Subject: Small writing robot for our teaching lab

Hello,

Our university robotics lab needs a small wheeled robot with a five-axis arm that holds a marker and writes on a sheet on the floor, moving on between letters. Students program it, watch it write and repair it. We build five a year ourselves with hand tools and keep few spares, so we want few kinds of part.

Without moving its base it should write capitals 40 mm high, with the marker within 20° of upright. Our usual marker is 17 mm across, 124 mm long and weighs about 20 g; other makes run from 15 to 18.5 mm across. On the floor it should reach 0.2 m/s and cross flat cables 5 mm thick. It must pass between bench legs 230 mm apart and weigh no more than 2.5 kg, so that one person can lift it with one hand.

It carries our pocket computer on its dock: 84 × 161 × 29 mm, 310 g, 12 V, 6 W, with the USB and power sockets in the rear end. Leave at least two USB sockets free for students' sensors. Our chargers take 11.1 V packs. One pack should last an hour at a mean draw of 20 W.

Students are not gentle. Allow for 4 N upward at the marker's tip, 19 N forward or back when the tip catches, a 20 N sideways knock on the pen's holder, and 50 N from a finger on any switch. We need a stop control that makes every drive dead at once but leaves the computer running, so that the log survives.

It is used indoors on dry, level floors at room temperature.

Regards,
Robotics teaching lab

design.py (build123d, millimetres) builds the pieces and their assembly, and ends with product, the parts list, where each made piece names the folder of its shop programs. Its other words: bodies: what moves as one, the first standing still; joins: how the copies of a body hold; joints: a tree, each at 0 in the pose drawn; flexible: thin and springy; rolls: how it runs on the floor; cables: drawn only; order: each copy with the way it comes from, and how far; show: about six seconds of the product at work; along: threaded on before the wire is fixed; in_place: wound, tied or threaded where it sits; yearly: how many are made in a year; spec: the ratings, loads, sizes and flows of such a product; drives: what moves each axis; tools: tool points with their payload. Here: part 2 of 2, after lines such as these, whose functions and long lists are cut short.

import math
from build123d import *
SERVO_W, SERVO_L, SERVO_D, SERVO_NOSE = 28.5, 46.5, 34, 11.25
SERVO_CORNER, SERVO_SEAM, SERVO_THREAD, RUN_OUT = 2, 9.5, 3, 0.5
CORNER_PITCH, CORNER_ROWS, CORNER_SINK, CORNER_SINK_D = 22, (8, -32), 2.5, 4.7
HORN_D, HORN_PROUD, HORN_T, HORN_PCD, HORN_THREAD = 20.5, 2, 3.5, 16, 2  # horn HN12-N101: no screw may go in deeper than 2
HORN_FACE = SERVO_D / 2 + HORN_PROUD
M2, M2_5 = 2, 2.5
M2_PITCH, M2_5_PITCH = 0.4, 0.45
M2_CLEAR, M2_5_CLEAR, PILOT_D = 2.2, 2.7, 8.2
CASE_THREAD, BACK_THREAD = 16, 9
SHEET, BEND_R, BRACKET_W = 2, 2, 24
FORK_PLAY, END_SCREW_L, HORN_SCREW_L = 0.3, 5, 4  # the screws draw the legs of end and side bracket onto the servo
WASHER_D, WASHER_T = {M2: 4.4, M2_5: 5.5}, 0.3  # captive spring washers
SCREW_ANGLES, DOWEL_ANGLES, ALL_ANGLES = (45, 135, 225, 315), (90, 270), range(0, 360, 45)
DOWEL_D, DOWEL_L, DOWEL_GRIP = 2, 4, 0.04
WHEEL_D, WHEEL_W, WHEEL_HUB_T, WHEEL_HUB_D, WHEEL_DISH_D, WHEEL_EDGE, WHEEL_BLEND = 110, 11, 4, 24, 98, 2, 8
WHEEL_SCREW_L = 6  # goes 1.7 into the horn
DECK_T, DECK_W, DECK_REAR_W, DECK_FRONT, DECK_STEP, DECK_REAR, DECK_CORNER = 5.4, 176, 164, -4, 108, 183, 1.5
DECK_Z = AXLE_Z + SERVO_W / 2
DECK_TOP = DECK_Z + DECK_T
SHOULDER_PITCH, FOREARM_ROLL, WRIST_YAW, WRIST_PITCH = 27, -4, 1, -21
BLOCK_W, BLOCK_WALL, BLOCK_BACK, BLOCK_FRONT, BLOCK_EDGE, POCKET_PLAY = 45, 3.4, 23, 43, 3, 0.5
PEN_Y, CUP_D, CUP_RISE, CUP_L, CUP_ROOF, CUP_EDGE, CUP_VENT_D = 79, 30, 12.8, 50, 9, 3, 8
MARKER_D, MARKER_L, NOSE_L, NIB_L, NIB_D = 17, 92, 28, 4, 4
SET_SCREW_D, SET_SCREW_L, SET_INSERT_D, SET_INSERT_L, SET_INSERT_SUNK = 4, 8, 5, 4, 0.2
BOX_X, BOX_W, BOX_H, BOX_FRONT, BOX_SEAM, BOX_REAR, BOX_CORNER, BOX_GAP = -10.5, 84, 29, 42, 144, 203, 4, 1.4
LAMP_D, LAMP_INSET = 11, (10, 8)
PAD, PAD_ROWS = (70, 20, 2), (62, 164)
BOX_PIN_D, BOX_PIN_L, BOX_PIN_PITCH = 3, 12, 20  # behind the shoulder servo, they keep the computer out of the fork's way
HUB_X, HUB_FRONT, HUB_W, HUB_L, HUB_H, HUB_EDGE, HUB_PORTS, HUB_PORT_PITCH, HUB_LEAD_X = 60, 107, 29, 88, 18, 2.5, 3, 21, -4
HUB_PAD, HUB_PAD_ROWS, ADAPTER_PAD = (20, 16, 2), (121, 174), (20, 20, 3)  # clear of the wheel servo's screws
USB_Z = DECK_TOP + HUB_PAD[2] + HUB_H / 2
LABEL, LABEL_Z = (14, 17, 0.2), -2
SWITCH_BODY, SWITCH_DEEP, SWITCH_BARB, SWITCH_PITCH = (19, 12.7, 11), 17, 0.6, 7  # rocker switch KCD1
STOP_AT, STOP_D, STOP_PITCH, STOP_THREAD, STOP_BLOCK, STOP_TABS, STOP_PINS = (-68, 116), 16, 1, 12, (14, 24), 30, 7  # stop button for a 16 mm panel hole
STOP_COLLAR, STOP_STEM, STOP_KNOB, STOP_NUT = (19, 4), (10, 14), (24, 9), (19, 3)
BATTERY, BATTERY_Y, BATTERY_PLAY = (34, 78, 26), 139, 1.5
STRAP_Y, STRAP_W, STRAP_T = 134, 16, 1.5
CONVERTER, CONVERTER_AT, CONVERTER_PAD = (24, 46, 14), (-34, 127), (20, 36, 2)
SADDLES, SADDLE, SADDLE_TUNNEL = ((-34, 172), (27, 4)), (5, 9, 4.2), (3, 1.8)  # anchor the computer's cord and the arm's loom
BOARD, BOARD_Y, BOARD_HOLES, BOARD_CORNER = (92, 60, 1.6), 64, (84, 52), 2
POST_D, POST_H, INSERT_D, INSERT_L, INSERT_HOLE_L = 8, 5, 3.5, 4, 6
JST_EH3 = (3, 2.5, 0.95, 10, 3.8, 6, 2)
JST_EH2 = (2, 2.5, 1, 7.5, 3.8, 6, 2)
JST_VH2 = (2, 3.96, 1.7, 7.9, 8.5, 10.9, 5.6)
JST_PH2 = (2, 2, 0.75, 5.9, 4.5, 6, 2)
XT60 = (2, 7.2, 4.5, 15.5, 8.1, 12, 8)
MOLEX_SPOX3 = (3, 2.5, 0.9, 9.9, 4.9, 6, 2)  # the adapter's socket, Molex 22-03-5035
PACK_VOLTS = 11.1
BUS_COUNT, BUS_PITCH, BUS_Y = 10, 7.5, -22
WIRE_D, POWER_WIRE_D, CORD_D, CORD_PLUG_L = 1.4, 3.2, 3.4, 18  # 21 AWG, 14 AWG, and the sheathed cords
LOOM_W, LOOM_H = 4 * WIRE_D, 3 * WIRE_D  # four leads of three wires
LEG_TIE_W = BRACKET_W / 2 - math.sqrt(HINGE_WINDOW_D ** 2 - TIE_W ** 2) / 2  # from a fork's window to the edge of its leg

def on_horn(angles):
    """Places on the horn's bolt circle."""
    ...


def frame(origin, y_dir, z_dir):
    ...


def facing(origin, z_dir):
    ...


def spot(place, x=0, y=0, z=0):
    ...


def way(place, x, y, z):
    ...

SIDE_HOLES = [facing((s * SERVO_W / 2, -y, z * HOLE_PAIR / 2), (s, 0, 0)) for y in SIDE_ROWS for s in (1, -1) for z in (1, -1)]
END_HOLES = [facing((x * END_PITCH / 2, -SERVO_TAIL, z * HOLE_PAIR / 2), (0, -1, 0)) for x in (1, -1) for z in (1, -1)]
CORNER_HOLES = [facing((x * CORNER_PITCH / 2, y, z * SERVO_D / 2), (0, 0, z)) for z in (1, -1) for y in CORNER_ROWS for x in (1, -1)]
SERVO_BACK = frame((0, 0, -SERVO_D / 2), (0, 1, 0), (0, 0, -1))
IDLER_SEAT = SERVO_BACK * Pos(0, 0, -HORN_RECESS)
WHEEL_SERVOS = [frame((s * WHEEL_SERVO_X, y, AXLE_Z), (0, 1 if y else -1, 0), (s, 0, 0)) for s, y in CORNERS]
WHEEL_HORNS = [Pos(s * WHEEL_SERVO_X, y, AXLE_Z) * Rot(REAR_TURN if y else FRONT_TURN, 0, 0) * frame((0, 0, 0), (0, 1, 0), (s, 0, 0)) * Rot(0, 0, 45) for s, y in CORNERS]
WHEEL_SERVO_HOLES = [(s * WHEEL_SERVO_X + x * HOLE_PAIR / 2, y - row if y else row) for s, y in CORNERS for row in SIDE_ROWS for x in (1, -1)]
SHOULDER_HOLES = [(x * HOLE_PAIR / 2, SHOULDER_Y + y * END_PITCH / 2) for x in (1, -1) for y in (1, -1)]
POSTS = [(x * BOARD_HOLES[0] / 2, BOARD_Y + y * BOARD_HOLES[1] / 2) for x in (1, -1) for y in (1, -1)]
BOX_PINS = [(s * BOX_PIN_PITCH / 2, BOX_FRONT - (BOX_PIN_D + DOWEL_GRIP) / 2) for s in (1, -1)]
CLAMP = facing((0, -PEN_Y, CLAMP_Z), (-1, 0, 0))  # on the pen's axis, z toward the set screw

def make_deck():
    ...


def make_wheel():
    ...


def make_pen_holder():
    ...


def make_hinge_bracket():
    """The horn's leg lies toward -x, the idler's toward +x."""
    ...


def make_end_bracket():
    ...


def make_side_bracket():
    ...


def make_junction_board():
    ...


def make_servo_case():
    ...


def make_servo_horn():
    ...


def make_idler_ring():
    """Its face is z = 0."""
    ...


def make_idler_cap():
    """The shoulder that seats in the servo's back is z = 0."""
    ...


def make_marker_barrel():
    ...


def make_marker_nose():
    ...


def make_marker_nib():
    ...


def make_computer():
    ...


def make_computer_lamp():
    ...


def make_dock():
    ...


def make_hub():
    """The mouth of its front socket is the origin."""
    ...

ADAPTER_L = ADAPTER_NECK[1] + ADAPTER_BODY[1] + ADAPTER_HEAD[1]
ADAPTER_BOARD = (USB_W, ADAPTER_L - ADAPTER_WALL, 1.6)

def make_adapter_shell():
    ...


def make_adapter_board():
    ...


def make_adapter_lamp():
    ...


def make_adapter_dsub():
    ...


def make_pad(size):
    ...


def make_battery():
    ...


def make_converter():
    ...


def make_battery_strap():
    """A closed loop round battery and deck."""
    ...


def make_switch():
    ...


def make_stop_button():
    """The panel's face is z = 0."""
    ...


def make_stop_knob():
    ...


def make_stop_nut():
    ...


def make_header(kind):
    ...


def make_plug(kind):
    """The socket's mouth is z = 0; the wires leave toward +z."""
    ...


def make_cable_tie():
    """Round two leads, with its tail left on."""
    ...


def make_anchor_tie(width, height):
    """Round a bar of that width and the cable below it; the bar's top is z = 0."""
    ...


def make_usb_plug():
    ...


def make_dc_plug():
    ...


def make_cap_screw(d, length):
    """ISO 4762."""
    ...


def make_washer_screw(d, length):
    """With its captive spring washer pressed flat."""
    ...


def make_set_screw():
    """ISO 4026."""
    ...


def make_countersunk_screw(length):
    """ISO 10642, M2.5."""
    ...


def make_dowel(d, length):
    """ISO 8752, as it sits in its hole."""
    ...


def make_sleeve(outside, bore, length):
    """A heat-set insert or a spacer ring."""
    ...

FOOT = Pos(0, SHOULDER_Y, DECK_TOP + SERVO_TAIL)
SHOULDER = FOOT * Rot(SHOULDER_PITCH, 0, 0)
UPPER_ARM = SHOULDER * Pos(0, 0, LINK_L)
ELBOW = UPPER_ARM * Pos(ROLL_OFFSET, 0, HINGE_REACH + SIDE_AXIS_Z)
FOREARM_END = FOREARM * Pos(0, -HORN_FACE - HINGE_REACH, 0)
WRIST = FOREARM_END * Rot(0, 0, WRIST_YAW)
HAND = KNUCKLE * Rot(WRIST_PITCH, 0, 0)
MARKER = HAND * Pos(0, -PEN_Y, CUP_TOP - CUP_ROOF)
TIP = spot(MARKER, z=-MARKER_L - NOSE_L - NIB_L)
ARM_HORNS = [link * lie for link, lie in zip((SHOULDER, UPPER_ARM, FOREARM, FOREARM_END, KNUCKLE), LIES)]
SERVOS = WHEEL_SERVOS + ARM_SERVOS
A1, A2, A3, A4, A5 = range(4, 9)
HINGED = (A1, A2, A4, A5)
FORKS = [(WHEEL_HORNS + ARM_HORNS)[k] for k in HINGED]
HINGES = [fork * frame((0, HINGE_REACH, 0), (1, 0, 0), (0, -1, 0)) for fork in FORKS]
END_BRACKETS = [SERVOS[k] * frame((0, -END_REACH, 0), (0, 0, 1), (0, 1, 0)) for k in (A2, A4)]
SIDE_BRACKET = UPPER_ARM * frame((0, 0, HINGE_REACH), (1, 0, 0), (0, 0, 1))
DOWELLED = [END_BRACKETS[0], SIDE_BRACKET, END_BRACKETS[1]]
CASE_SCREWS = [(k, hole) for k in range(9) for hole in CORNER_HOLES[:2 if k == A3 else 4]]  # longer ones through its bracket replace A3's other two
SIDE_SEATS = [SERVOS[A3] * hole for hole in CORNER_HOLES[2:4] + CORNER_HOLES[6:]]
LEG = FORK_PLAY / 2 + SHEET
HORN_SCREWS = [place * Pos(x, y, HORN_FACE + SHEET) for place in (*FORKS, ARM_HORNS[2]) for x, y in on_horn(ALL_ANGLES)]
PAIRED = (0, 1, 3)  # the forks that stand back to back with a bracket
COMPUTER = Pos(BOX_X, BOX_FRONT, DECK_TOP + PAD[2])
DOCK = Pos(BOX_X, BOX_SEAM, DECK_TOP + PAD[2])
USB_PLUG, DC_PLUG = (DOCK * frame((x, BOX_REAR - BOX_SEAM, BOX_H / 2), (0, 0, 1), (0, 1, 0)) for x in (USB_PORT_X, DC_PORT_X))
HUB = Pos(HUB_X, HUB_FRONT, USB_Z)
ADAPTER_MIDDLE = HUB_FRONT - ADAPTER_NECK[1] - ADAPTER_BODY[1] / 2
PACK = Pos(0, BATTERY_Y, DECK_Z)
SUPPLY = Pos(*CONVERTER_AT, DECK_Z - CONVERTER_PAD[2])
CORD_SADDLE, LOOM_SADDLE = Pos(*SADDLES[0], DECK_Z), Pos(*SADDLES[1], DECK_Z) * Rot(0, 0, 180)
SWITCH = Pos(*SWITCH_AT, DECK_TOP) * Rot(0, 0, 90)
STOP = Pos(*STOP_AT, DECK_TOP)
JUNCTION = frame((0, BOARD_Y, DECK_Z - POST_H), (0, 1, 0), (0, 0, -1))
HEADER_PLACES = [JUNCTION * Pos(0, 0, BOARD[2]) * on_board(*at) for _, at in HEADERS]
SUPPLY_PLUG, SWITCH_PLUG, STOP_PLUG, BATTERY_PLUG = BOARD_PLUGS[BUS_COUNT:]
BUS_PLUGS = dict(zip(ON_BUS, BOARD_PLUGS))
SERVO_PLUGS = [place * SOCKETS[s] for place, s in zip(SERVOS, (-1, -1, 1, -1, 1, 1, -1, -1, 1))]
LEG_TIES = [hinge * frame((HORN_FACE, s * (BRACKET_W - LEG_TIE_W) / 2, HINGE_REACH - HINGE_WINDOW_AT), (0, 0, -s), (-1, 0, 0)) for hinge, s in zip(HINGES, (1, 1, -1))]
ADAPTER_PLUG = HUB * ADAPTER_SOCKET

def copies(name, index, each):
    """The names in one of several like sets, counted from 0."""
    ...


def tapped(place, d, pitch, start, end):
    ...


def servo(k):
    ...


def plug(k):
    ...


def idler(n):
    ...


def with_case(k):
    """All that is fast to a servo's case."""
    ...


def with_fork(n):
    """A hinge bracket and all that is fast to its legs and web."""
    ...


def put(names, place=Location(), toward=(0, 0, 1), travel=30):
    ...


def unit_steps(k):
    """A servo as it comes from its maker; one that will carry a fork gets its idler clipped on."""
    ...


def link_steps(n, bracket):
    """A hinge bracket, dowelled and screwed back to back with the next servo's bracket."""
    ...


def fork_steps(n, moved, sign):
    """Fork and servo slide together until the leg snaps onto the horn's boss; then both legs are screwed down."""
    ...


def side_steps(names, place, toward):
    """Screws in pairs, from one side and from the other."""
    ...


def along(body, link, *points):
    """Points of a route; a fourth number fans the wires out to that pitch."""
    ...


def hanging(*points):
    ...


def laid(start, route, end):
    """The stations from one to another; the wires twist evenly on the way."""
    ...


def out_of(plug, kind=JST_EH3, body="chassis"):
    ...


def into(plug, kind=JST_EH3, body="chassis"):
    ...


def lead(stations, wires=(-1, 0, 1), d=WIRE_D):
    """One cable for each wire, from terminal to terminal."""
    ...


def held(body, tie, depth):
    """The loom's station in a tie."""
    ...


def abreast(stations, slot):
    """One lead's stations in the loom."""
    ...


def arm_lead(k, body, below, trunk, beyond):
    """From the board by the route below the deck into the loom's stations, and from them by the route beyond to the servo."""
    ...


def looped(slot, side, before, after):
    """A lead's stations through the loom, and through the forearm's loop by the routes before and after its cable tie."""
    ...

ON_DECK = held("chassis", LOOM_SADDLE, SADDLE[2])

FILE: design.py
ON_SHOULDER, ON_UPPER_ARM, ON_FOREARM = (held(body, tie, SHEET) for body, tie in zip(("shoulder", "upper arm", "forearm"), LEG_TIES))
LOWER_LOOM = laid(ON_DECK, hanging((27, -10, 63), (27, -12, 78), (31, 9, 81)) + along("shoulder", SHOULDER, (27, -7, 8)), ON_SHOULDER)
UPPER_LOOM = laid(ON_SHOULDER, along("shoulder", SHOULDER, (28, -4, 29), (22, 15, 39), (3, 26, 42)) + along("upper arm", UPPER_ARM, (7, 26, 9)), ON_UPPER_ARM)
LOOM = LOWER_LOOM + UPPER_LOOM[1:]
# The wrist's two leads swing out to the left in a free loop, gathered by a cable tie: it is 180 long between the forks' ties, and the roll's ends need 100.
GATHERED = ("upper arm", ELBOW * frame((-54, -8, -19), (1, 0, 0), (0, -1, 0)) * Rot(-20, 0, 0), WIRE_D)
TIE = GATHERED[1] * Rot(0, 0, -165)
TIED_CORD = [tuple(spot(CORD_SADDLE, 0, y, -SADDLE[2] - CORD_D / 2)) for y in (-10, 0, 15)]
SUPPLY_IN, SUPPLY_OUT = (("chassis", SUPPLY * frame((0, s * CONVERTER[1] / 2, -CONVERTER[2] / 3), (0, 0, 1), (0, 1, 0)), WIRE_D) for s in (-1, 1))
PAIR, CORD = (-0.5, 0.5), (0,)

if __name__ == "__main__":
    wheel, hinge, end_bracket = make_wheel(), make_hinge_bracket(), make_end_bracket()
    ring, cap, case, horn = make_idler_ring(), make_idler_cap(), make_servo_case(), make_servo_horn()
    m2x4, sunk = make_cap_screw(M2, 4), make_countersunk_screw(8)
    m25x6, m25x8, m25x12, m25x16 = (make_cap_screw(M2_5, length) for length in (6, 8, 12, 16))
    horn_screw, wheel_screw, end_screw = make_washer_screw(M2, HORN_SCREW_L), make_washer_screw(M2, WHEEL_SCREW_L), make_washer_screw(M2_5, END_SCREW_L)
    spacer, insert = make_sleeve(CORNER_SINK_D - 0.2, M2_5_CLEAR, CORNER_SINK), make_sleeve(INSERT_D, M2_5, INSERT_L)
    dowel, box_pin = make_dowel(DOWEL_D, DOWEL_L), make_dowel(BOX_PIN_D, BOX_PIN_L)
    pad, hub_pad, label = make_pad(PAD), make_pad(HUB_PAD), make_pad(LABEL)
    bus_header, bus_plug, leg_tie = make_header(JST_EH3), make_plug(JST_EH3), make_anchor_tie(LEG_TIE_W, SHEET + LOOM_H)
    assembly = Compound(children=[
        Pos(0, 0, DECK_Z) * make_deck(),  # Deck-1
        *[WHEEL_HORNS[k] * Pos(0, 0, HORN_FACE) * wheel for k in (0, 3)],  # Blue wheel
        *[WHEEL_HORNS[k] * Pos(0, 0, HORN_FACE) * wheel for k in (1, 2)],  # Orange wheel
        *[place * case for place in SERVOS],  # Servo case
        *[place * horn for place in WHEEL_HORNS + ARM_HORNS],  # Servo horn
        *[SERVOS[k] * hole * Pos(0, 0, -CORNER_SINK) * m25x12 for k, hole in CASE_SCREWS],  # Case screw
        *[place * frame((0, SERVO_NOSE, LABEL_Z), (1, 0, 0), (0, 1, 0)) * label for place in WHEEL_SERVOS],  # Address label
        *[Pos(x, y, DECK_TOP) * sunk for x, y in WHEEL_SERVO_HOLES],  # Deck screw
        *[facing((x, y, DECK_Z), (0, 0, -1)) * sunk for x, y in SHOULDER_HOLES],  # Shoulder screw
        *[place * Pos(x, y, HORN_FACE + WHEEL_HUB_T) * wheel_screw for place in WHEEL_HORNS for x, y in on_horn(SCREW_ANGLES)],  # Wheel screw
        *[place * hinge for place in HINGES],  # Hinge bracket
        *[place * end_bracket for place in END_BRACKETS],  # End bracket
        SIDE_BRACKET * make_side_bracket(),  # Side bracket-1
        *[place * Pos(x, y, SHEET - DOWEL_L) * dowel for place in DOWELLED for x, y in on_horn(DOWEL_ANGLES)],  # Dowel
        *[HINGES[n] * Pos(x, y, SHEET) * m2x4 for n in PAIRED for x, y in on_horn(SCREW_ANGLES)],  # Web screw
        *[place * horn_screw for place in HORN_SCREWS],  # Horn screw
        *[fork * SERVO_BACK * Pos(0, 0, HORN_PROUD) * ring for fork in FORKS],  # Idler ring
        *[SERVOS[k] * IDLER_SEAT * cap for k in HINGED],  # Idler cap
        *[fork * SERVO_BACK * Pos(x, y, HORN_PROUD + SHEET) * horn_screw for fork in FORKS for x, y in on_horn(SCREW_ANGLES)],  # Idler screw
        *[SERVOS[k] * hole * Pos(0, 0, LEG) * end_screw for k in (A2, A4) for hole in SIDE_HOLES],  # End screw
        *[place * spacer for place in SIDE_SEATS],  # Spacer ring
        *[place * Pos(0, 0, LEG) * m25x16 for place in SIDE_SEATS[:2]],  # Long side screw
        *[place * Pos(0, 0, LEG) * m25x8 for place in SIDE_SEATS[2:]],  # Side screw
        HAND * make_pen_holder(),  # Pen holder-1
        *[SERVOS[A5] * hole * Pos(0, 0, BLOCK_WALL) * m25x6 for hole in SIDE_HOLES[4:]],  # Holder screw
        HAND * CLAMP * Pos(0, 0, CUP_D / 2 - SET_INSERT_SUNK) * make_sleeve(SET_INSERT_D, SET_SCREW_D, SET_INSERT_L),  # Holder insert-1
        HAND * CLAMP * Pos(0, 0, MARKER_D / 2 + SET_SCREW_L) * make_set_screw(),  # Set screw-1
        MARKER * make_marker_barrel(),  # Marker barrel-1
        MARKER * Pos(0, 0, -MARKER_L) * make_marker_nose(),  # Marker nose-1
        MARKER * Pos(0, 0, -MARKER_L - NOSE_L) * make_marker_nib(),  # Marker nib-1
        *[Pos(BOX_X, y, DECK_TOP) * pad for y in PAD_ROWS],  # Computer pad
        *[Pos(x, y, DECK_Z) * box_pin for x, y in BOX_PINS],  # Locating pin
        COMPUTER * make_computer(),  # Computer-1
        COMPUTER * Pos(BOX_W / 2 - LAMP_INSET[0], LAMP_INSET[1], BOX_H - 2) * make_computer_lamp(),  # Computer lamp-1
        DOCK * make_dock(),  # Dock-1
        USB_PLUG * make_usb_plug(),  # USB plug-1
        DC_PLUG * make_dc_plug(),  # DC plug-1
        *[Pos(HUB_X, y, DECK_TOP) * hub_pad for y in HUB_PAD_ROWS],  # Hub pad
        HUB * make_hub(),  # USB hub-1
        Pos(HUB_X, ADAPTER_MIDDLE, DECK_TOP) * make_pad(ADAPTER_PAD),  # Adapter pad-1
        HUB * make_adapter_shell(),  # Adapter shell-1
        HUB * make_adapter_board(),  # Adapter board-1
        Pos(HUB_X - 6, ADAPTER_MIDDLE, USB_Z + ADAPTER_BOARD[2] / 2) * make_adapter_lamp(),  # Adapter lamp-1
        HUB * frame((0, -ADAPTER_L, 0), (0, 0, 1), (0, -1, 0)) * make_adapter_dsub(),  # Adapter connector-1
        PACK * make_battery(),  # Battery-1
        Pos(0, STRAP_Y, DECK_Z) * make_battery_strap(),  # Battery strap-1
        SUPPLY * make_pad(CONVERTER_PAD),  # Converter pad-1
        SUPPLY * make_converter(),  # Converter-1
        SWITCH * make_switch(),  # Main switch-1
        STOP * make_stop_button(),  # Stop button-1
        STOP * Pos(0, 0, STOP_STEM[1]) * make_stop_knob(),  # Stop knob-1
        STOP * Pos(0, 0, -DECK_T) * make_stop_nut(),  # Stop nut-1
        *[facing((x, y, DECK_Z - POST_H), (0, 0, -1)) * insert for x, y in POSTS],  # Insert
        JUNCTION * make_junction_board(),  # Junction board-1
        *[facing((x, y, DECK_Z - POST_H - BOARD[2]), (0, 0, -1)) * m25x6 for x, y in POSTS],  # Board screw
        *[place * bus_header for place in HEADER_PLACES[:BUS_COUNT]],  # Bus header
        HEADER_PLACES[-4] * make_header(JST_EH2),  # Supply header-1
        HEADER_PLACES[-3] * make_header(JST_VH2),  # Switch header-1
        HEADER_PLACES[-2] * make_header(JST_PH2),  # Stop header-1
        HEADER_PLACES[-1] * make_header(XT60),  # Battery header-1
        *[place * bus_plug for place in (*SERVO_PLUGS, *BUS_PLUGS.values())],  # Bus plug
        ADAPTER_PLUG * make_plug(MOLEX_SPOX3),  # Adapter plug-1
        SUPPLY_PLUG * make_plug(JST_EH2),  # Supply plug-1
        SWITCH_PLUG * make_plug(JST_VH2),  # Switch plug-1
        STOP_PLUG * make_plug(JST_PH2),  # Stop plug-1
        BATTERY_PLUG * make_plug(XT60),  # Battery plug-1
        TIE * make_cable_tie(),  # Cable tie-1
        *[place * leg_tie for place in LEG_TIES],  # Fork tie
        CORD_SADDLE * Pos(0, 0, -SADDLE_TUNNEL[1]) * make_anchor_tie(SADDLE[0], SADDLE[2] - SADDLE_TUNNEL[1] + CORD_D),  # Cord tie-1
        LOOM_SADDLE * Pos(0, 0, -SADDLE_TUNNEL[1]) * make_anchor_tie(LOOM_W, SADDLE[2] - SADDLE_TUNNEL[1] + LOOM_H),  # Loom tie-1
    ])

WHEELS = ["front right wheel", "front left wheel", "rear right wheel", "rear left wheel"]
WHEEL_COPIES = ["Blue wheel-1", "Orange wheel-1", "Orange wheel-2", "Blue wheel-2"]
AXES = ["shoulder pitch", "shoulder swing", "forearm roll", "wrist yaw", "wrist pitch"]
SPACERS = copies("Spacer ring", 0, 4)
MARKER_PARTS = ["Marker barrel-1", "Marker nose-1", "Marker nib-1"]
COMPUTER_PARTS = ["Computer-1", "Computer lamp-1", "Dock-1"]
ADAPTER_PARTS = ["Adapter shell-1", "Adapter board-1", "Adapter lamp-1", "Adapter connector-1"]
PADS = {"Computer pad-1": "Computer-1", "Computer pad-2": "Dock-1", "Hub pad-1": "USB hub-1", "Hub pad-2": "USB hub-1", "Adapter pad-1": "Adapter shell-1"}
HEADER_COPIES = [*copies("Bus header", 0, BUS_COUNT), "Supply header-1", "Switch header-1", "Stop header-1", "Battery header-1"]
BOARD_PLUG_COPIES = [*[plug(len(SERVOS) + k) for k in range(BUS_COUNT)], "Supply plug-1", "Switch plug-1", "Stop plug-1", "Battery plug-1"]
TIES = ["Loom tie-1", *copies("Fork tie", 0, 3), "Cable tie-1", "Cord tie-1"]
SERVO_UNIT = "smart servo Dynamixel XM430-W350-T, 12 V 2.3 A, spur gearbox 353.5:1, magnetic encoder and driver inside"
MARKER_UNIT, COMPUTER_UNIT = "dry-erase marker 17 x 124", "pocket computer with dock, 12 V 6 W"
ADAPTER_UNIT = "USB serial bus adapter USB2Dynamixel, 5 V 0.1 A"
IDLER_UNIT, STOP_UNIT = "idler bearing set HN12-I101", "latching stop button 16 mm, twist to release, 1 NC, 30 V 1 A"
TRIMMED_TIE = {"bought": "cable tie 2 x 100, trimmed", "material": "PA6", "finish": "black plastic", "grams": 0.1, "flexible": True}
WEB_THREADS = [tapped(Pos(x, y, SHEET), M2, M2_PITCH, 0, SHEET) for x, y in on_horn(SCREW_ANGLES)]
ANODISED = {"material": "aluminium 5052-H32", "finish": "#1a1a1b anodised"}
DOWNWARD = (0, 0, -1)
# The five axes' angles, and the seconds to get there, for a capital A of 44 mm: two slopes, a lift and the bar
LETTER = [((11.3, -3.1, 3.5, -8.9, 0.8), 0.9), ((15.6, -3.1, 2.8, -8.9, -2.8), 0.3), ((18.3, -1.9, 3.1, -4.5, -14.6), 0.35),
          ((22.7, 0.6, 3.0, -1.2, -29.6), 0.35), ((18.3, -0.8, 8.0, 3.4, -14.5), 0.35), ((15.8, -3.0, 12.4, 9.1, -3.7), 0.35),
          ((11.9, -2.2, 10.5, 8.1, -1.8), 0.25), ((13.9, -2.2, 3.2, -5.6, -8.5), 0.3), ((17.6, -2.2, 2.9, -5.5, -11.8), 0.25),
          ((17.7, -1.3, 9.1, 4.7, -12.0), 0.45), ((13.4, -1.0, 8.3, 4.7, -8.2), 0.25)]


def washer_screw(d, pitch, length, finish, grams):
    return {"bought": f"socket cap screw M{d} x {length} with captive spring washer", "material": "steel", "finish": finish, "grams": grams,
            "threads": [{"male": True, "d": d, "pitch": pitch, "from": [0, 0, 0], "to": [0, 0, WASHER_T - length]}]}


product = {
    "name": "Robo-calligrapher",
    "yearly": 5,
    "pieces": {
        "Deck": {"folder": "deck", "material": "PETG", "finish": "#ee5f14 plastic"},
        "Blue wheel": {"folder": "wheel", "material": "PETG", "finish": "#17479e plastic"},
        "Orange wheel": {"folder": "wheel", "material": "PETG", "finish": "#ee5f14 plastic"},
        "Pen holder": {"folder": "pen_holder", "material": "ABS", "finish": "#e6dcae plastic"},
        "Hinge bracket": {"folder": "hinge_bracket", **ANODISED},
        "End bracket": {"folder": "end_bracket", **ANODISED, "threads": WEB_THREADS},
        "Side bracket": {"folder": "side_bracket", **ANODISED, "threads": WEB_THREADS},
        "Junction board": {"folder": "junction_board", "material": "FR4", "finish": "green plastic"},
        "Servo case": {"bought": SERVO_UNIT, "material": "aluminium", "finish": "#1b1b1c paint", "grams": 77, "threads": [
            *[tapped(hole, M2_5, M2_5_PITCH, 0, SERVO_THREAD) for hole in SIDE_HOLES + END_HOLES],
            *[tapped(hole, M2_5, M2_5_PITCH, CORNER_SINK, CASE_THREAD) for hole in CORNER_HOLES[:4]],
            *[tapped(hole, M2_5, M2_5_PITCH, CORNER_SINK, BACK_THREAD) for hole in CORNER_HOLES[4:]]]},
        "Servo horn": {"bought": SERVO_UNIT, "material": "aluminium", "finish": "dark grey paint", "grams": 3,
                       "threads": [tapped(Pos(x, y, HORN_FACE), M2, M2_PITCH, 0, HORN_THREAD) for x, y in on_horn(ALL_ANGLES)]},
        "Idler ring": {"bought": IDLER_UNIT, "material": "aluminium", "finish": "dark grey paint", "grams": 2.2,
                       "threads": [tapped(Pos(x, y), M2, M2_PITCH, 0, HORN_THREAD) for x, y in on_horn(ALL_ANGLES)]},
        "Idler cap": {"bought": IDLER_UNIT, "material": "acetal (POM)", "finish": "black plastic", "grams": 0.3},
        "Address label": {"bought": "self-adhesive label 14 x 17", "material": "PET", "finish": "white plastic", "grams": 0.05},
        "Case screw": {"bought": "ISO4762 M2.5x12", "finish": "zinc steel"},
        # All screws in metal threads have a nylon locking patch
        "Deck screw": {"bought": "ISO10642 M2.5x8", "finish": "blackened steel"},
        "Shoulder screw": {"bought": "ISO10642 M2.5x8", "finish": "blackened steel"},
        "Wheel screw": washer_screw(M2, M2_PITCH, WHEEL_SCREW_L, "blackened steel", 0.3),
        "Web screw": {"bought": "ISO4762 M2x4", "finish": "blackened steel"},
        "Horn screw": washer_screw(M2, M2_PITCH, HORN_SCREW_L, "zinc steel", 0.25),
        "Idler screw": washer_screw(M2, M2_PITCH, HORN_SCREW_L, "zinc steel", 0.25),
        "End screw": washer_screw(M2_5, M2_5_PITCH, END_SCREW_L, "blackened steel", 0.5),
        "Spacer ring": {"bought": "spacer 4.5 x 2.7 x 2.5", "material": "aluminium", "finish": "aluminium", "grams": 0.07},
        "Long side screw": {"bought": "ISO4762 M2.5x16", "finish": "blackened steel"},
        "Side screw": {"bought": "ISO4762 M2.5x8", "finish": "blackened steel"},
        "Holder screw": {"bought": "ISO4762 M2.5x6", "finish": "blackened steel"},
        "Board screw": {"bought": "ISO4762 M2.5x6", "finish": "blackened steel"},
        "Dowel": {"bought": "slotted spring pin ISO 8752 2 x 4", "material": "spring steel", "finish": "blackened steel", "grams": 0.06},
        "Locating pin": {"bought": "slotted spring pin ISO 8752 3 x 12", "material": "spring steel", "finish": "blackened steel", "grams": 0.4},
        "Insert": {"bought": "INSERT M2.5x4"},
        "Holder insert": {"bought": "INSERT M4x4"},
        "Set screw": {"bought": "ISO4026 M4x8", "finish": "blackened steel"},
        "Marker barrel": {"bought": MARKER_UNIT, "material": "PP", "finish": "black plastic", "grams": 15},
        "Marker nose": {"bought": MARKER_UNIT, "material": "PP", "finish": "white plastic", "grams": 2.5},
        "Marker nib": {"bought": MARKER_UNIT, "material": "felt", "finish": "black plastic", "grams": 0.5},
        "Computer": {"bought": COMPUTER_UNIT, "material": "ABS", "finish": "#2b2827 plastic", "grams": 220},
        "Computer lamp": {"bought": COMPUTER_UNIT, "material": "PC", "finish": "#8f9bff plastic", "grams": 0.3},
        "Dock": {"bought": COMPUTER_UNIT, "material": "ABS", "finish": "#2b2827 plastic", "grams": 90},
        "Computer pad": {"bought": "self-adhesive hook-and-loop pad 70 x 20", "material": "PA6", "finish": "black plastic", "grams": 1.5},
        "USB hub": {"bought": "four-port USB hub with lead, 5 V", "material": "ABS", "finish": "#262524 plastic", "grams": 45},
        "Hub pad": {"bought": "self-adhesive hook-and-loop pad 20 x 16", "material": "PA6", "finish": "black plastic", "grams": 0.5},
        "USB plug": {"bought": "USB type A plug of the hub's lead", "material": "PVC", "finish": "black plastic", "grams": 5},
        "DC plug": {"bought": "DC plug 5.5 x 2.1, 12 V 3 A", "material": "PVC", "finish": "black plastic", "grams": 4},
        "Adapter shell": {"bought": ADAPTER_UNIT, "material": "PC", "finish": "clear", "grams": 14},
        "Adapter board": {"bought": ADAPTER_UNIT, "material": "FR4", "finish": "#55573a plastic", "grams": 8},
        "Adapter lamp": {"bought": ADAPTER_UNIT, "material": "PC", "finish": "#ff3a30 plastic", "grams": 0.2},
        "Adapter connector": {"bought": ADAPTER_UNIT, "material": "steel", "finish": "chrome", "grams": 6},
        "Adapter pad": {"bought": "self-adhesive hook-and-loop pad 20 x 20", "material": "PA6", "finish": "black plastic", "grams": 0.5},
        "Battery": {"bought": "lithium battery pack 3S 11.1 V 2.2 Ah 30 A with protection board and thermistor", "material": "PVC", "finish": "dark grey plastic", "grams": 175},
        # The strap opens at a hook-and-loop overlap below the battery; it is drawn closed
        "Battery strap": {"bought": "hook-and-loop battery strap 16 x 200", "material": "fabric", "finish": "black plastic", "grams": 3, "flexible": True},
        "Converter": {"bought": "potted buck-boost DC/DC converter with leads, 8 to 18 V in, 12 V 1 A out", "material": "ABS", "finish": "black plastic", "grams": 25},
        "Converter pad": {"bought": "self-adhesive hook-and-loop pad 36 x 20", "material": "PA6", "finish": "black plastic", "grams": 0.8},
        "Main switch": {"bought": "rocker switch KCD1, 12 V 10 A", "material": "PA6", "finish": "black plastic", "grams": 4},
        "Stop button": {"bought": STOP_UNIT, "material": "PA6", "finish": "black plastic", "grams": 8,
                        "threads": [{"male": True, "d": STOP_D, "pitch": STOP_PITCH, "from": [0, 0, 0], "to": [0, 0, -STOP_THREAD]}]},
        "Stop knob": {"bought": STOP_UNIT, "material": "PC", "finish": "#a3170f plastic", "grams": 3},
        "Stop nut": {"bought": "panel nut M16 x 1", "material": "PA6", "finish": "black plastic", "grams": 0.4, "threads": [tapped(Location(), STOP_D, STOP_PITCH, 0, STOP_NUT[1])]},
        "Bus header": {"bought": "header JST B3B-EH-A, 3 A", "material": "PA6", "finish": "white plastic", "grams": 0.3},
        "Supply header": {"bought": "header JST B2B-EH-A, 3 A", "material": "PA6", "finish": "white plastic", "grams": 0.2},
        "Switch header": {"bought": "header JST B2P-VH, 10 A", "material": "PA6", "finish": "white plastic", "grams": 0.8},
        "Stop header": {"bought": "header JST B2B-PH-K, 2 A", "material": "PA6", "finish": "white plastic", "grams": 0.2},
        "Battery header": {"bought": "header XT60-M, 30 A", "material": "PA6", "finish": "yellow plastic", "grams": 3.3},
        "Bus plug": {"bought": "plug JST EHR-3, 3 A", "material": "PA6", "finish": "white plastic", "grams": 0.3},
        "Adapter plug": {"bought": "plug Molex Mini-SPOX 50-37-5033, 3 A", "material": "PA6", "finish": "white plastic", "grams": 0.3},
        "Supply plug": {"bought": "plug JST EHR-2, 3 A", "material": "PA6", "finish": "white plastic", "grams": 0.2},
        "Switch plug": {"bought": "plug JST VHR-2N, 10 A", "material": "PA6", "finish": "white plastic", "grams": 0.8},
        "Stop plug": {"bought": "plug JST PHR-2, 2 A", "material": "PA6", "finish": "white plastic", "grams": 0.1},
        "Battery plug": {"bought": "plug XT60-F, 30 A", "material": "PA6", "finish": "yellow plastic", "grams": 3.5},
        "Cable tie": {**TRIMMED_TIE, "finish": "grey plastic"},
        "Fork tie": TRIMMED_TIE,
        "Cord tie": TRIMMED_TIE,
        "Loom tie": TRIMMED_TIE,
    },
    "bodies": {
        "chassis": ["Deck-1"],
        **{name: [WHEEL_COPIES[k], servo(k)[1], *copies("Wheel screw", k, 4)] for k, name in enumerate(WHEELS)},
        "shoulder": [*with_fork(0), "End bracket-1", *copies("Dowel", 0, 2), *copies("End screw", 0, 8), *with_case(A2), "Fork tie-1"],
        "upper arm": [*with_fork(1), "Side bracket-1", *copies("Dowel", 1, 2), *SPACERS, *copies("Long side screw", 0, 2), *copies("Side screw", 0, 2), *with_case(A3), "Fork tie-2", "Cable tie-1"],
        "forearm": [servo(A3)[1], *with_fork(2), "Fork tie-3"],
        "wrist": [*with_case(A4), "End bracket-2", *copies("Dowel", 2, 2), *copies("End screw", 1, 8), *with_fork(3)],
        "hand": [*with_case(A5), "Pen holder-1", *copies("Holder screw", 0, 4), "Holder insert-1", "Set screw-1", *MARKER_PARTS],
    },
    "joins": [
        *[[f"Address label-{k + 1}", servo(k)[0], "glue"] for k in range(4)],
        # The knurled inserts are melted in
        *[[name, "Deck-1", "press"] for name in copies("Insert", 0, 4)], ["Holder insert-1", "Pen holder-1", "press"],
        # The spring pins are 2.3 across when free, and are drawn nearly closed
        *[[name, bracket, "press"] for pair, bracket in enumerate(("End bracket-1", "Side bracket-1", "End bracket-2")) for name in copies("Dowel", pair, 2)],
        *[[name, "Deck-1", "press"] for name in copies("Locating pin", 0, 2)],
        *[[idler(n)[0], servo(k)[0], "snap"] for n, k in enumerate(HINGED)],
        *[[f"Hinge bracket-{n + 1}", servo(k)[1], "snap"] for n, k in enumerate(HINGED)],
        # Each pad is a hook half and a loop half, stuck to unit and deck, which peel apart by hand
        *[[pad, stuck, "glue"] for pad, unit in {**PADS, "Converter pad-1": "Converter-1"}.items() for stuck in (unit, "Deck-1")],
        ["Battery strap-1", "Battery-1", "tie"], ["Battery strap-1", "Deck-1", "tie"], ["Cord tie-1", "Deck-1", "tie"], ["Loom tie-1", "Deck-1", "tie"],
        *[[f"Fork tie-{n + 1}", f"Hinge bracket-{n + 1}", "tie"] for n in range(len(LEG_TIES))],
        ["Main switch-1", "Deck-1", "snap"],
        *[[name, "Junction board-1", "solder"] for name in HEADER_COPIES],
        # Plugs hold by their sprung contacts and locking ribs, and pull out by hand
        *[[name, header, "press"] for name, header in zip(BOARD_PLUG_COPIES, HEADER_COPIES)],
        *[[plug(k), servo(k)[0], "press"] for k in range(9)],
        ["Adapter plug-1", "Adapter shell-1", "press"], ["USB plug-1", "Dock-1", "press"], ["DC plug-1", "Dock-1", "press"],
    ],
    "joints": [
        *[{"name": name, "type": "hinge", "on": "chassis", "moves": name, "at": spot(WHEEL_SERVOS[k], z=HORN_FACE), "axis": [1, 0, 0]} for k, name in enumerate(WHEELS)],
        # The ranges are limits in the servos' firmware; the computer keeps the marker off the arm and the floor.
        # The shoulder leans back 10 degrees at most: its fork stays ahead of the computer, which stands against its two pins, and cannot close on a finger while the servo is powered and in position mode.
        {"name": AXES[0], "type": "hinge", "on": "chassis", "moves": "shoulder", "at": spot(FOOT), "axis": [1, 0, 0], "range": [-10 - SHOULDER_PITCH, 90 - SHOULDER_PITCH]},
        {"name": AXES[1], "type": "hinge", "on": "shoulder", "moves": "upper arm", "at": spot(UPPER_ARM), "axis": way(UPPER_ARM, 0, 1, 0), "range": [-90, 90]},
        {"name": AXES[2], "type": "hinge", "on": "upper arm", "moves": "forearm", "at": spot(ELBOW, y=-HORN_FACE), "axis": way(ELBOW, 0, 1, 0), "range": [-100 - FOREARM_ROLL, 100 - FOREARM_ROLL]},
        {"name": AXES[3], "type": "hinge", "on": "forearm", "moves": "wrist", "at": spot(WRIST), "axis": way(WRIST, 0, 0, 1), "range": [-90 - WRIST_YAW, 90 - WRIST_YAW]},
        {"name": AXES[4], "type": "hinge", "on": "wrist", "moves": "hand", "at": spot(HAND), "axis": way(HAND, 1, 0, 0), "range": [-90 - WRIST_PITCH, 90 - WRIST_PITCH]},
    ],
    # Each servo works at a fifth of its stall torque; the shoulder needs 0.7 N m to write and 0.8 stretched out.
    # The servos' position loops are the pen's spring: at their standard gain each yields 1 degree to 0.33 N m, and the nib 1 mm to 0.3 N.
    # The computer aims the nib 3 below the sheet, which presses it on with 1 N; backlash and a wheel's run-out, 1.5 mm together, change that by 0.5 N.
    # Peak and speed are the catalogue's, at 12 V; at the pack's mean 11.1 V they are 3.8 N m and 43 rpm
    "drives": [{"joint": name, "by": servo(k), "rated": 0.82, "peak": 4.1, "speed": 276, "brake": False} for k, name in enumerate(WHEELS + AXES)],
    "tools": [{"on": "Marker nib-1", "at": TIP, "payload_kg": 0.02}],
    "rolls": {"along": [0, -1, 0], "wheels": [list(pair) for pair in zip(WHEELS, WHEEL_COPIES)]},
    # Rails
    #   Drives, 11.1 V, 21 A with all nine at stall: battery (30 A) > XT60 > blade fuse 25 A > relay 30 A > a fuse of 2.5 A for each servo.
    #   Control, 11.1 V, 0.7 A: blade fuse > fuse 2.5 A > main switch > the converter's feed, and stop button > the relay's coil (0.08 A; it pulls in from 9 V).
    #   12 V, 1 A: converter (8 to 18 V in) > cord > computer, 0.5 A.
    #   5 V, 0.5 A: dock > USB lead > hub > adapter, which drives the half-duplex data wire of the bus.
    # Each servo holds its own motor driver and encoder, and takes ground, 11.1 V and data from the board by a three-wire lead of its own: 2.3 A at stall on contacts of 3 A.
    # The stop button drops the relay: all drives go dead and the unbraked arm sinks, while the computer runs on. There are no brakes, fans or other sensors.
    # The computer reads the pack's voltage from the servos, and at 10.5 V parks the arm and shuts down.
    # The battery is unplugged and taken out to be charged. Its balance lead and the sleeves on the switches' soldered tabs are left out
    "cables": [
        # Wheels
        *lead(laid(out_of(SERVO_PLUGS[0]), hanging((38, 10, 44), (22, 0, 42), (10, 0, 30), (13, 20, 26), (18, 39, 38)), into(BUS_PLUGS[0]))),
        *lead(laid(out_of(SERVO_PLUGS[1]), hanging((-39, 12, 51), (-27, 4, 54), (-16, 0, 45), (-24, -2, 32), (-25, 18, 27), (-26, 39, 38)), into(BUS_PLUGS[1]))),
        *lead(laid(out_of(SERVO_PLUGS[2]), hanging((42, 140, 44), (45, 112, 36), (44, 70, 31), (29, 46, 38)), into(BUS_PLUGS[2]))),
        *lead(laid(out_of(SERVO_PLUGS[3]), hanging((-43, 140, 44), (-44, 112, 32), (-42, 70, 26), (-35, 46, 38)), into(BUS_PLUGS[3]))),
        # Arm
        *lead(laid(out_of(BUS_PLUGS[A1]), hanging((10, 37, 40), (4, 18, 42), (3, -2, 54), (2, -12, 42), (12, -12, 27), (21, -11, 40), (21, -10, 66), (22, -7, 82), (27, 2, 90), (26, 10, 92)), into(SERVO_PLUGS[A1]))),
        *arm_lead(A2, "shoulder", hanging((8, 37, 45), (24, 20, 55)), abreast(LOWER_LOOM + UPPER_LOOM[1:2], -1.5), along("shoulder", SHOULDER, (25, 10, 47), (22, 24, 54), (13, 26, 55))),
        *arm_lead(A3, "upper arm", hanging((0, 36, 45), (22, 20, 55)), abreast(LOOM, -0.5), along("upper arm", ELBOW, (24, 27, -28), (20, 33, -16), (18, 28, -9))),
        *arm_lead(A4, "wrist", hanging((-6, 35, 45), (21, 19, 54)),
                  looped(0.5, 0.5, along("upper arm", ELBOW, (16, 27, -28), (-14, 28, -13), (-39, 24, -17), (-52, 9, -19)),
                         along("upper arm", ELBOW, (-44, -15, -18)) + along("forearm", FOREARM_END, (-33, 20, -24), (-25, 19, -28), (-13, 24, -25))),
                  along("forearm", FOREARM_END, (-4, 7, -28)) + along("wrist", WRIST, (-2, -9, -32), (-6, -16, -29))),
        # The hand's lead goes on in a second free loop, below the wrist's sweep: it is 180 long from the last tie, and the yaw's ends need 120
        *arm_lead(A5, "hand", hanging((-13, 34, 44), (20, 17, 53)),
                  looped(1.5, -0.5, along("upper arm", ELBOW, (14, 30, -28), (-15, 32, -11), (-42, 27, -16), (-56, 9, -19)),
                         along("upper arm", ELBOW, (-50, -20, -21)) + along("forearm", FOREARM_END, (-41, 18, -24), (-28, 15, -32), (-13, 25, -26))),
                  along("forearm", FOREARM_END, (-10, 8, -28), (-22, 4, -32), (-40, 14, -29), (-51, 10, -26))
                  + along("wrist", WRIST, (-53, -9, -21, 2), (-47, -32, -13, 3), (-42, -60, -4)) + along("hand", HAND, (-34, -10, 0))),
        # The adapter takes ground and data only
        *lead(laid(out_of(ADAPTER_PLUG, MOLEX_SPOX3), hanging((84, 52, 82), (82, 46, 70), (77, 45, 55), (56, 43, 42), (39, 42, 43)), into(BUS_PLUGS["adapter"])), (-1, 1)),
        # Battery, main switch, stop button, the converter's feed, the computer's cord and the hub's lead
        *lead(laid(("chassis", PACK * frame((BATTERY[0] / 4, POWER_WIRE_D - BATTERY[1] / 2, -BATTERY[2]), (0, -1, 0), DOWNWARD), POWER_WIRE_D),
                   hanging((12, 98, 30, 4), (20, 87, 25, 5), (28, 76, 30, 6)), into(BATTERY_PLUG, XT60)), PAIR, POWER_WIRE_D),

        *lead(laid(("chassis", SWITCH * frame((0, 0, -SWITCH_DEEP), (0, 1, 0), DOWNWARD), SWITCH_PITCH), hanging((-59, 87, 44, 4), (-47, 88, 36), (-34, 88, 37)), into(SWITCH_PLUG, JST_VH2)), PAIR),
        *lead(laid(("chassis", STOP * frame((0, 0, -STOP_TABS), (0, 1, 0), DOWNWARD), STOP_PINS), hanging((-66, 112, 35, 4), (-58, 95, 32), (-45, 77, 40)), into(STOP_PLUG, JST_PH2)), PAIR),
        *lead(laid(out_of(SUPPLY_PLUG, JST_EH2), hanging((-39, 66, 44), (-36, 82, 44), (-36, 93, 55)), SUPPLY_IN), PAIR),
        *lead(laid(SUPPLY_OUT, hanging(*TIED_CORD, (-28, 218, 60), (-12, 253, 57), (-7, 267, 75), (-16, 253, 92)),
                   ("chassis", DC_PLUG * Pos(0, 0, CORD_PLUG_L) * Rot(180, 0, 0), 0)), CORD, CORD_D),
        *lead(laid(("chassis", HUB * frame((HUB_LEAD_X, HUB_L, 0), (0, 0, 1), (-0.5, 1, 0)), 0), hanging((44, 207, 88), (31, 224, 85), (22, 242, 78), (8, 246, 78), (-4, 238, 87)),
                   ("chassis", USB_PLUG * Pos(0, 0, CORD_PLUG_L) * Rot(180, 0, 0), 0)), CORD, CORD_D),
    ],
    "order": [
        {"put": ["Deck-1"]},
        put(copies("Insert", 0, 4), toward=DOWNWARD),
        *[unit_steps(k) for k in range(9)],
        *[step for k in range(4) for step in (put(f"@servo {k + 1}", toward=DOWNWARD, travel=40), put(copies("Deck screw", k, 4)), put(f"Address label-{k + 1}", SERVOS[k], (0, 1, 0)))],
        put(f"@servo {A1 + 1}", travel=40), put(copies("Shoulder screw", 0, 4), toward=DOWNWARD),
        put(copies("Locating pin", 0, 2)), put("Main switch-1"), put(["Stop button-1", "Stop knob-1"], travel=40), put("Stop nut-1", toward=DOWNWARD),
        {"group": "board", "steps": [{"put": ["Junction board-1"]}, put(HEADER_COPIES, JUNCTION)]},
        put("@board", JUNCTION, travel=40), put(copies("Board screw", 0, 4), JUNCTION),
        put("Battery-1", toward=DOWNWARD, travel=40), {"put": ["Battery strap-1"], "in_place": "wound"},
        put("Converter pad-1", toward=DOWNWARD), put("Converter-1", toward=DOWNWARD),
        link_steps(0, "End bracket-1"), *fork_steps(0, "@link 1", 1),
        put(f"@servo {A2 + 1}", SERVOS[A2], (0, 1, 0), 50), *side_steps(copies("End screw", 0, 8), SERVOS[A2], (1, 0, 0)),
        link_steps(1, "Side bracket-1"), *fork_steps(1, "@link 2", 1),
        {"group": "elbow", "steps": [{"put": [f"@servo {A3 + 1}"]}, *side_steps(SPACERS, SERVOS[A3], (0, 0, 1))]},
        put("@elbow", ELBOW, travel=50), put(copies("Long side screw", 0, 2), SERVOS[A3]), put(copies("Side screw", 0, 2), SERVOS[A3], DOWNWARD),
        put("Hinge bracket-3", HINGES[2]), put(copies("Horn screw", len(FORKS), 8), HINGES[2], travel=50), *fork_steps(2, f"@servo {A4 + 1}", -1),
        link_steps(3, "End bracket-2"), put("@link 4", HINGES[3], travel=50), *side_steps(copies("End screw", 1, 8), SERVOS[A4], (1, 0, 0)),
        *fork_steps(3, f"@servo {A5 + 1}", -1),
        *[put(plug(k), SERVOS[k], DOWNWARD, 12) for k in range(9)], put(BOARD_PLUG_COPIES, JUNCTION, travel=20),
        {"group": "holder", "steps": [{"put": ["Pen holder-1"]}, put("Holder insert-1", HAND * CLAMP)]},
        put("@holder", HAND, (0, -1, 0)), *side_steps(copies("Holder screw", 0, 4), SERVOS[A5], (1, 0, 0)),
        put(MARKER_PARTS, HAND, DOWNWARD, 50), put("Set screw-1", HAND * CLAMP),
        put(list(PADS)),
        put(COMPUTER_PARTS, travel=40), put("USB hub-1"), put(ADAPTER_PARTS, toward=(0, -1, 0), travel=12),
        put("Adapter plug-1", ADAPTER_PLUG, travel=10), put(["USB plug-1", "DC plug-1"], USB_PLUG),
        *[{"put": [name], "in_place": "tied"} for name in TIES],
        # The wheels come last: the front ones stand in line with the shoulder's screws
        *[step for k in range(4) for step in (put(WHEEL_COPIES[k], SERVOS[k]), put(copies("Wheel screw", k, 4), SERVOS[k]))],
    ],
    "show": [
        {"move": {"roll": 180, **dict(zip(AXES, (-35, 30, -40, 50, -30)))}, "seconds": 1.3},
        *[{"move": dict(zip(AXES, angles)), "seconds": seconds} for angles, seconds in LETTER],
        {"move": {"roll": 0, **dict.fromkeys(AXES, 0)}, "seconds": 1.2},
    ],
    "spec": {"grams": 1900, "volts": PACK_VOLTS, "watts": 20, "run_hours": 1,
             # The pen's pressure, the nib caught either way, a knock from the side, and a finger on each switch.
             # The forearm hangs on the roll servo's bearing alone, rated 0.4 N m of tilt: writing asks 0.25 at most, but a caught nib overloads it.
             "loads": [{"on": "Marker nib-1", "newtons": 4, "way": [0, 0, 1], "at": TIP}, *[{"on": "Marker nib-1", "newtons": 19, "way": [0, s, 0], "at": TIP} for s in (1, -1)],
                       {"on": "Pen holder-1", "newtons": 20, "way": [1, 0, 0], "at": spot(MARKER)}, {"on": "Main switch-1", "newtons": 50, "way": DOWNWARD, "at": spot(SWITCH)},
                       {"on": "Stop knob-1", "newtons": 50, "way": DOWNWARD, "at": spot(STOP, z=STOP_STEM[1] + STOP_KNOB[1])}]},
}
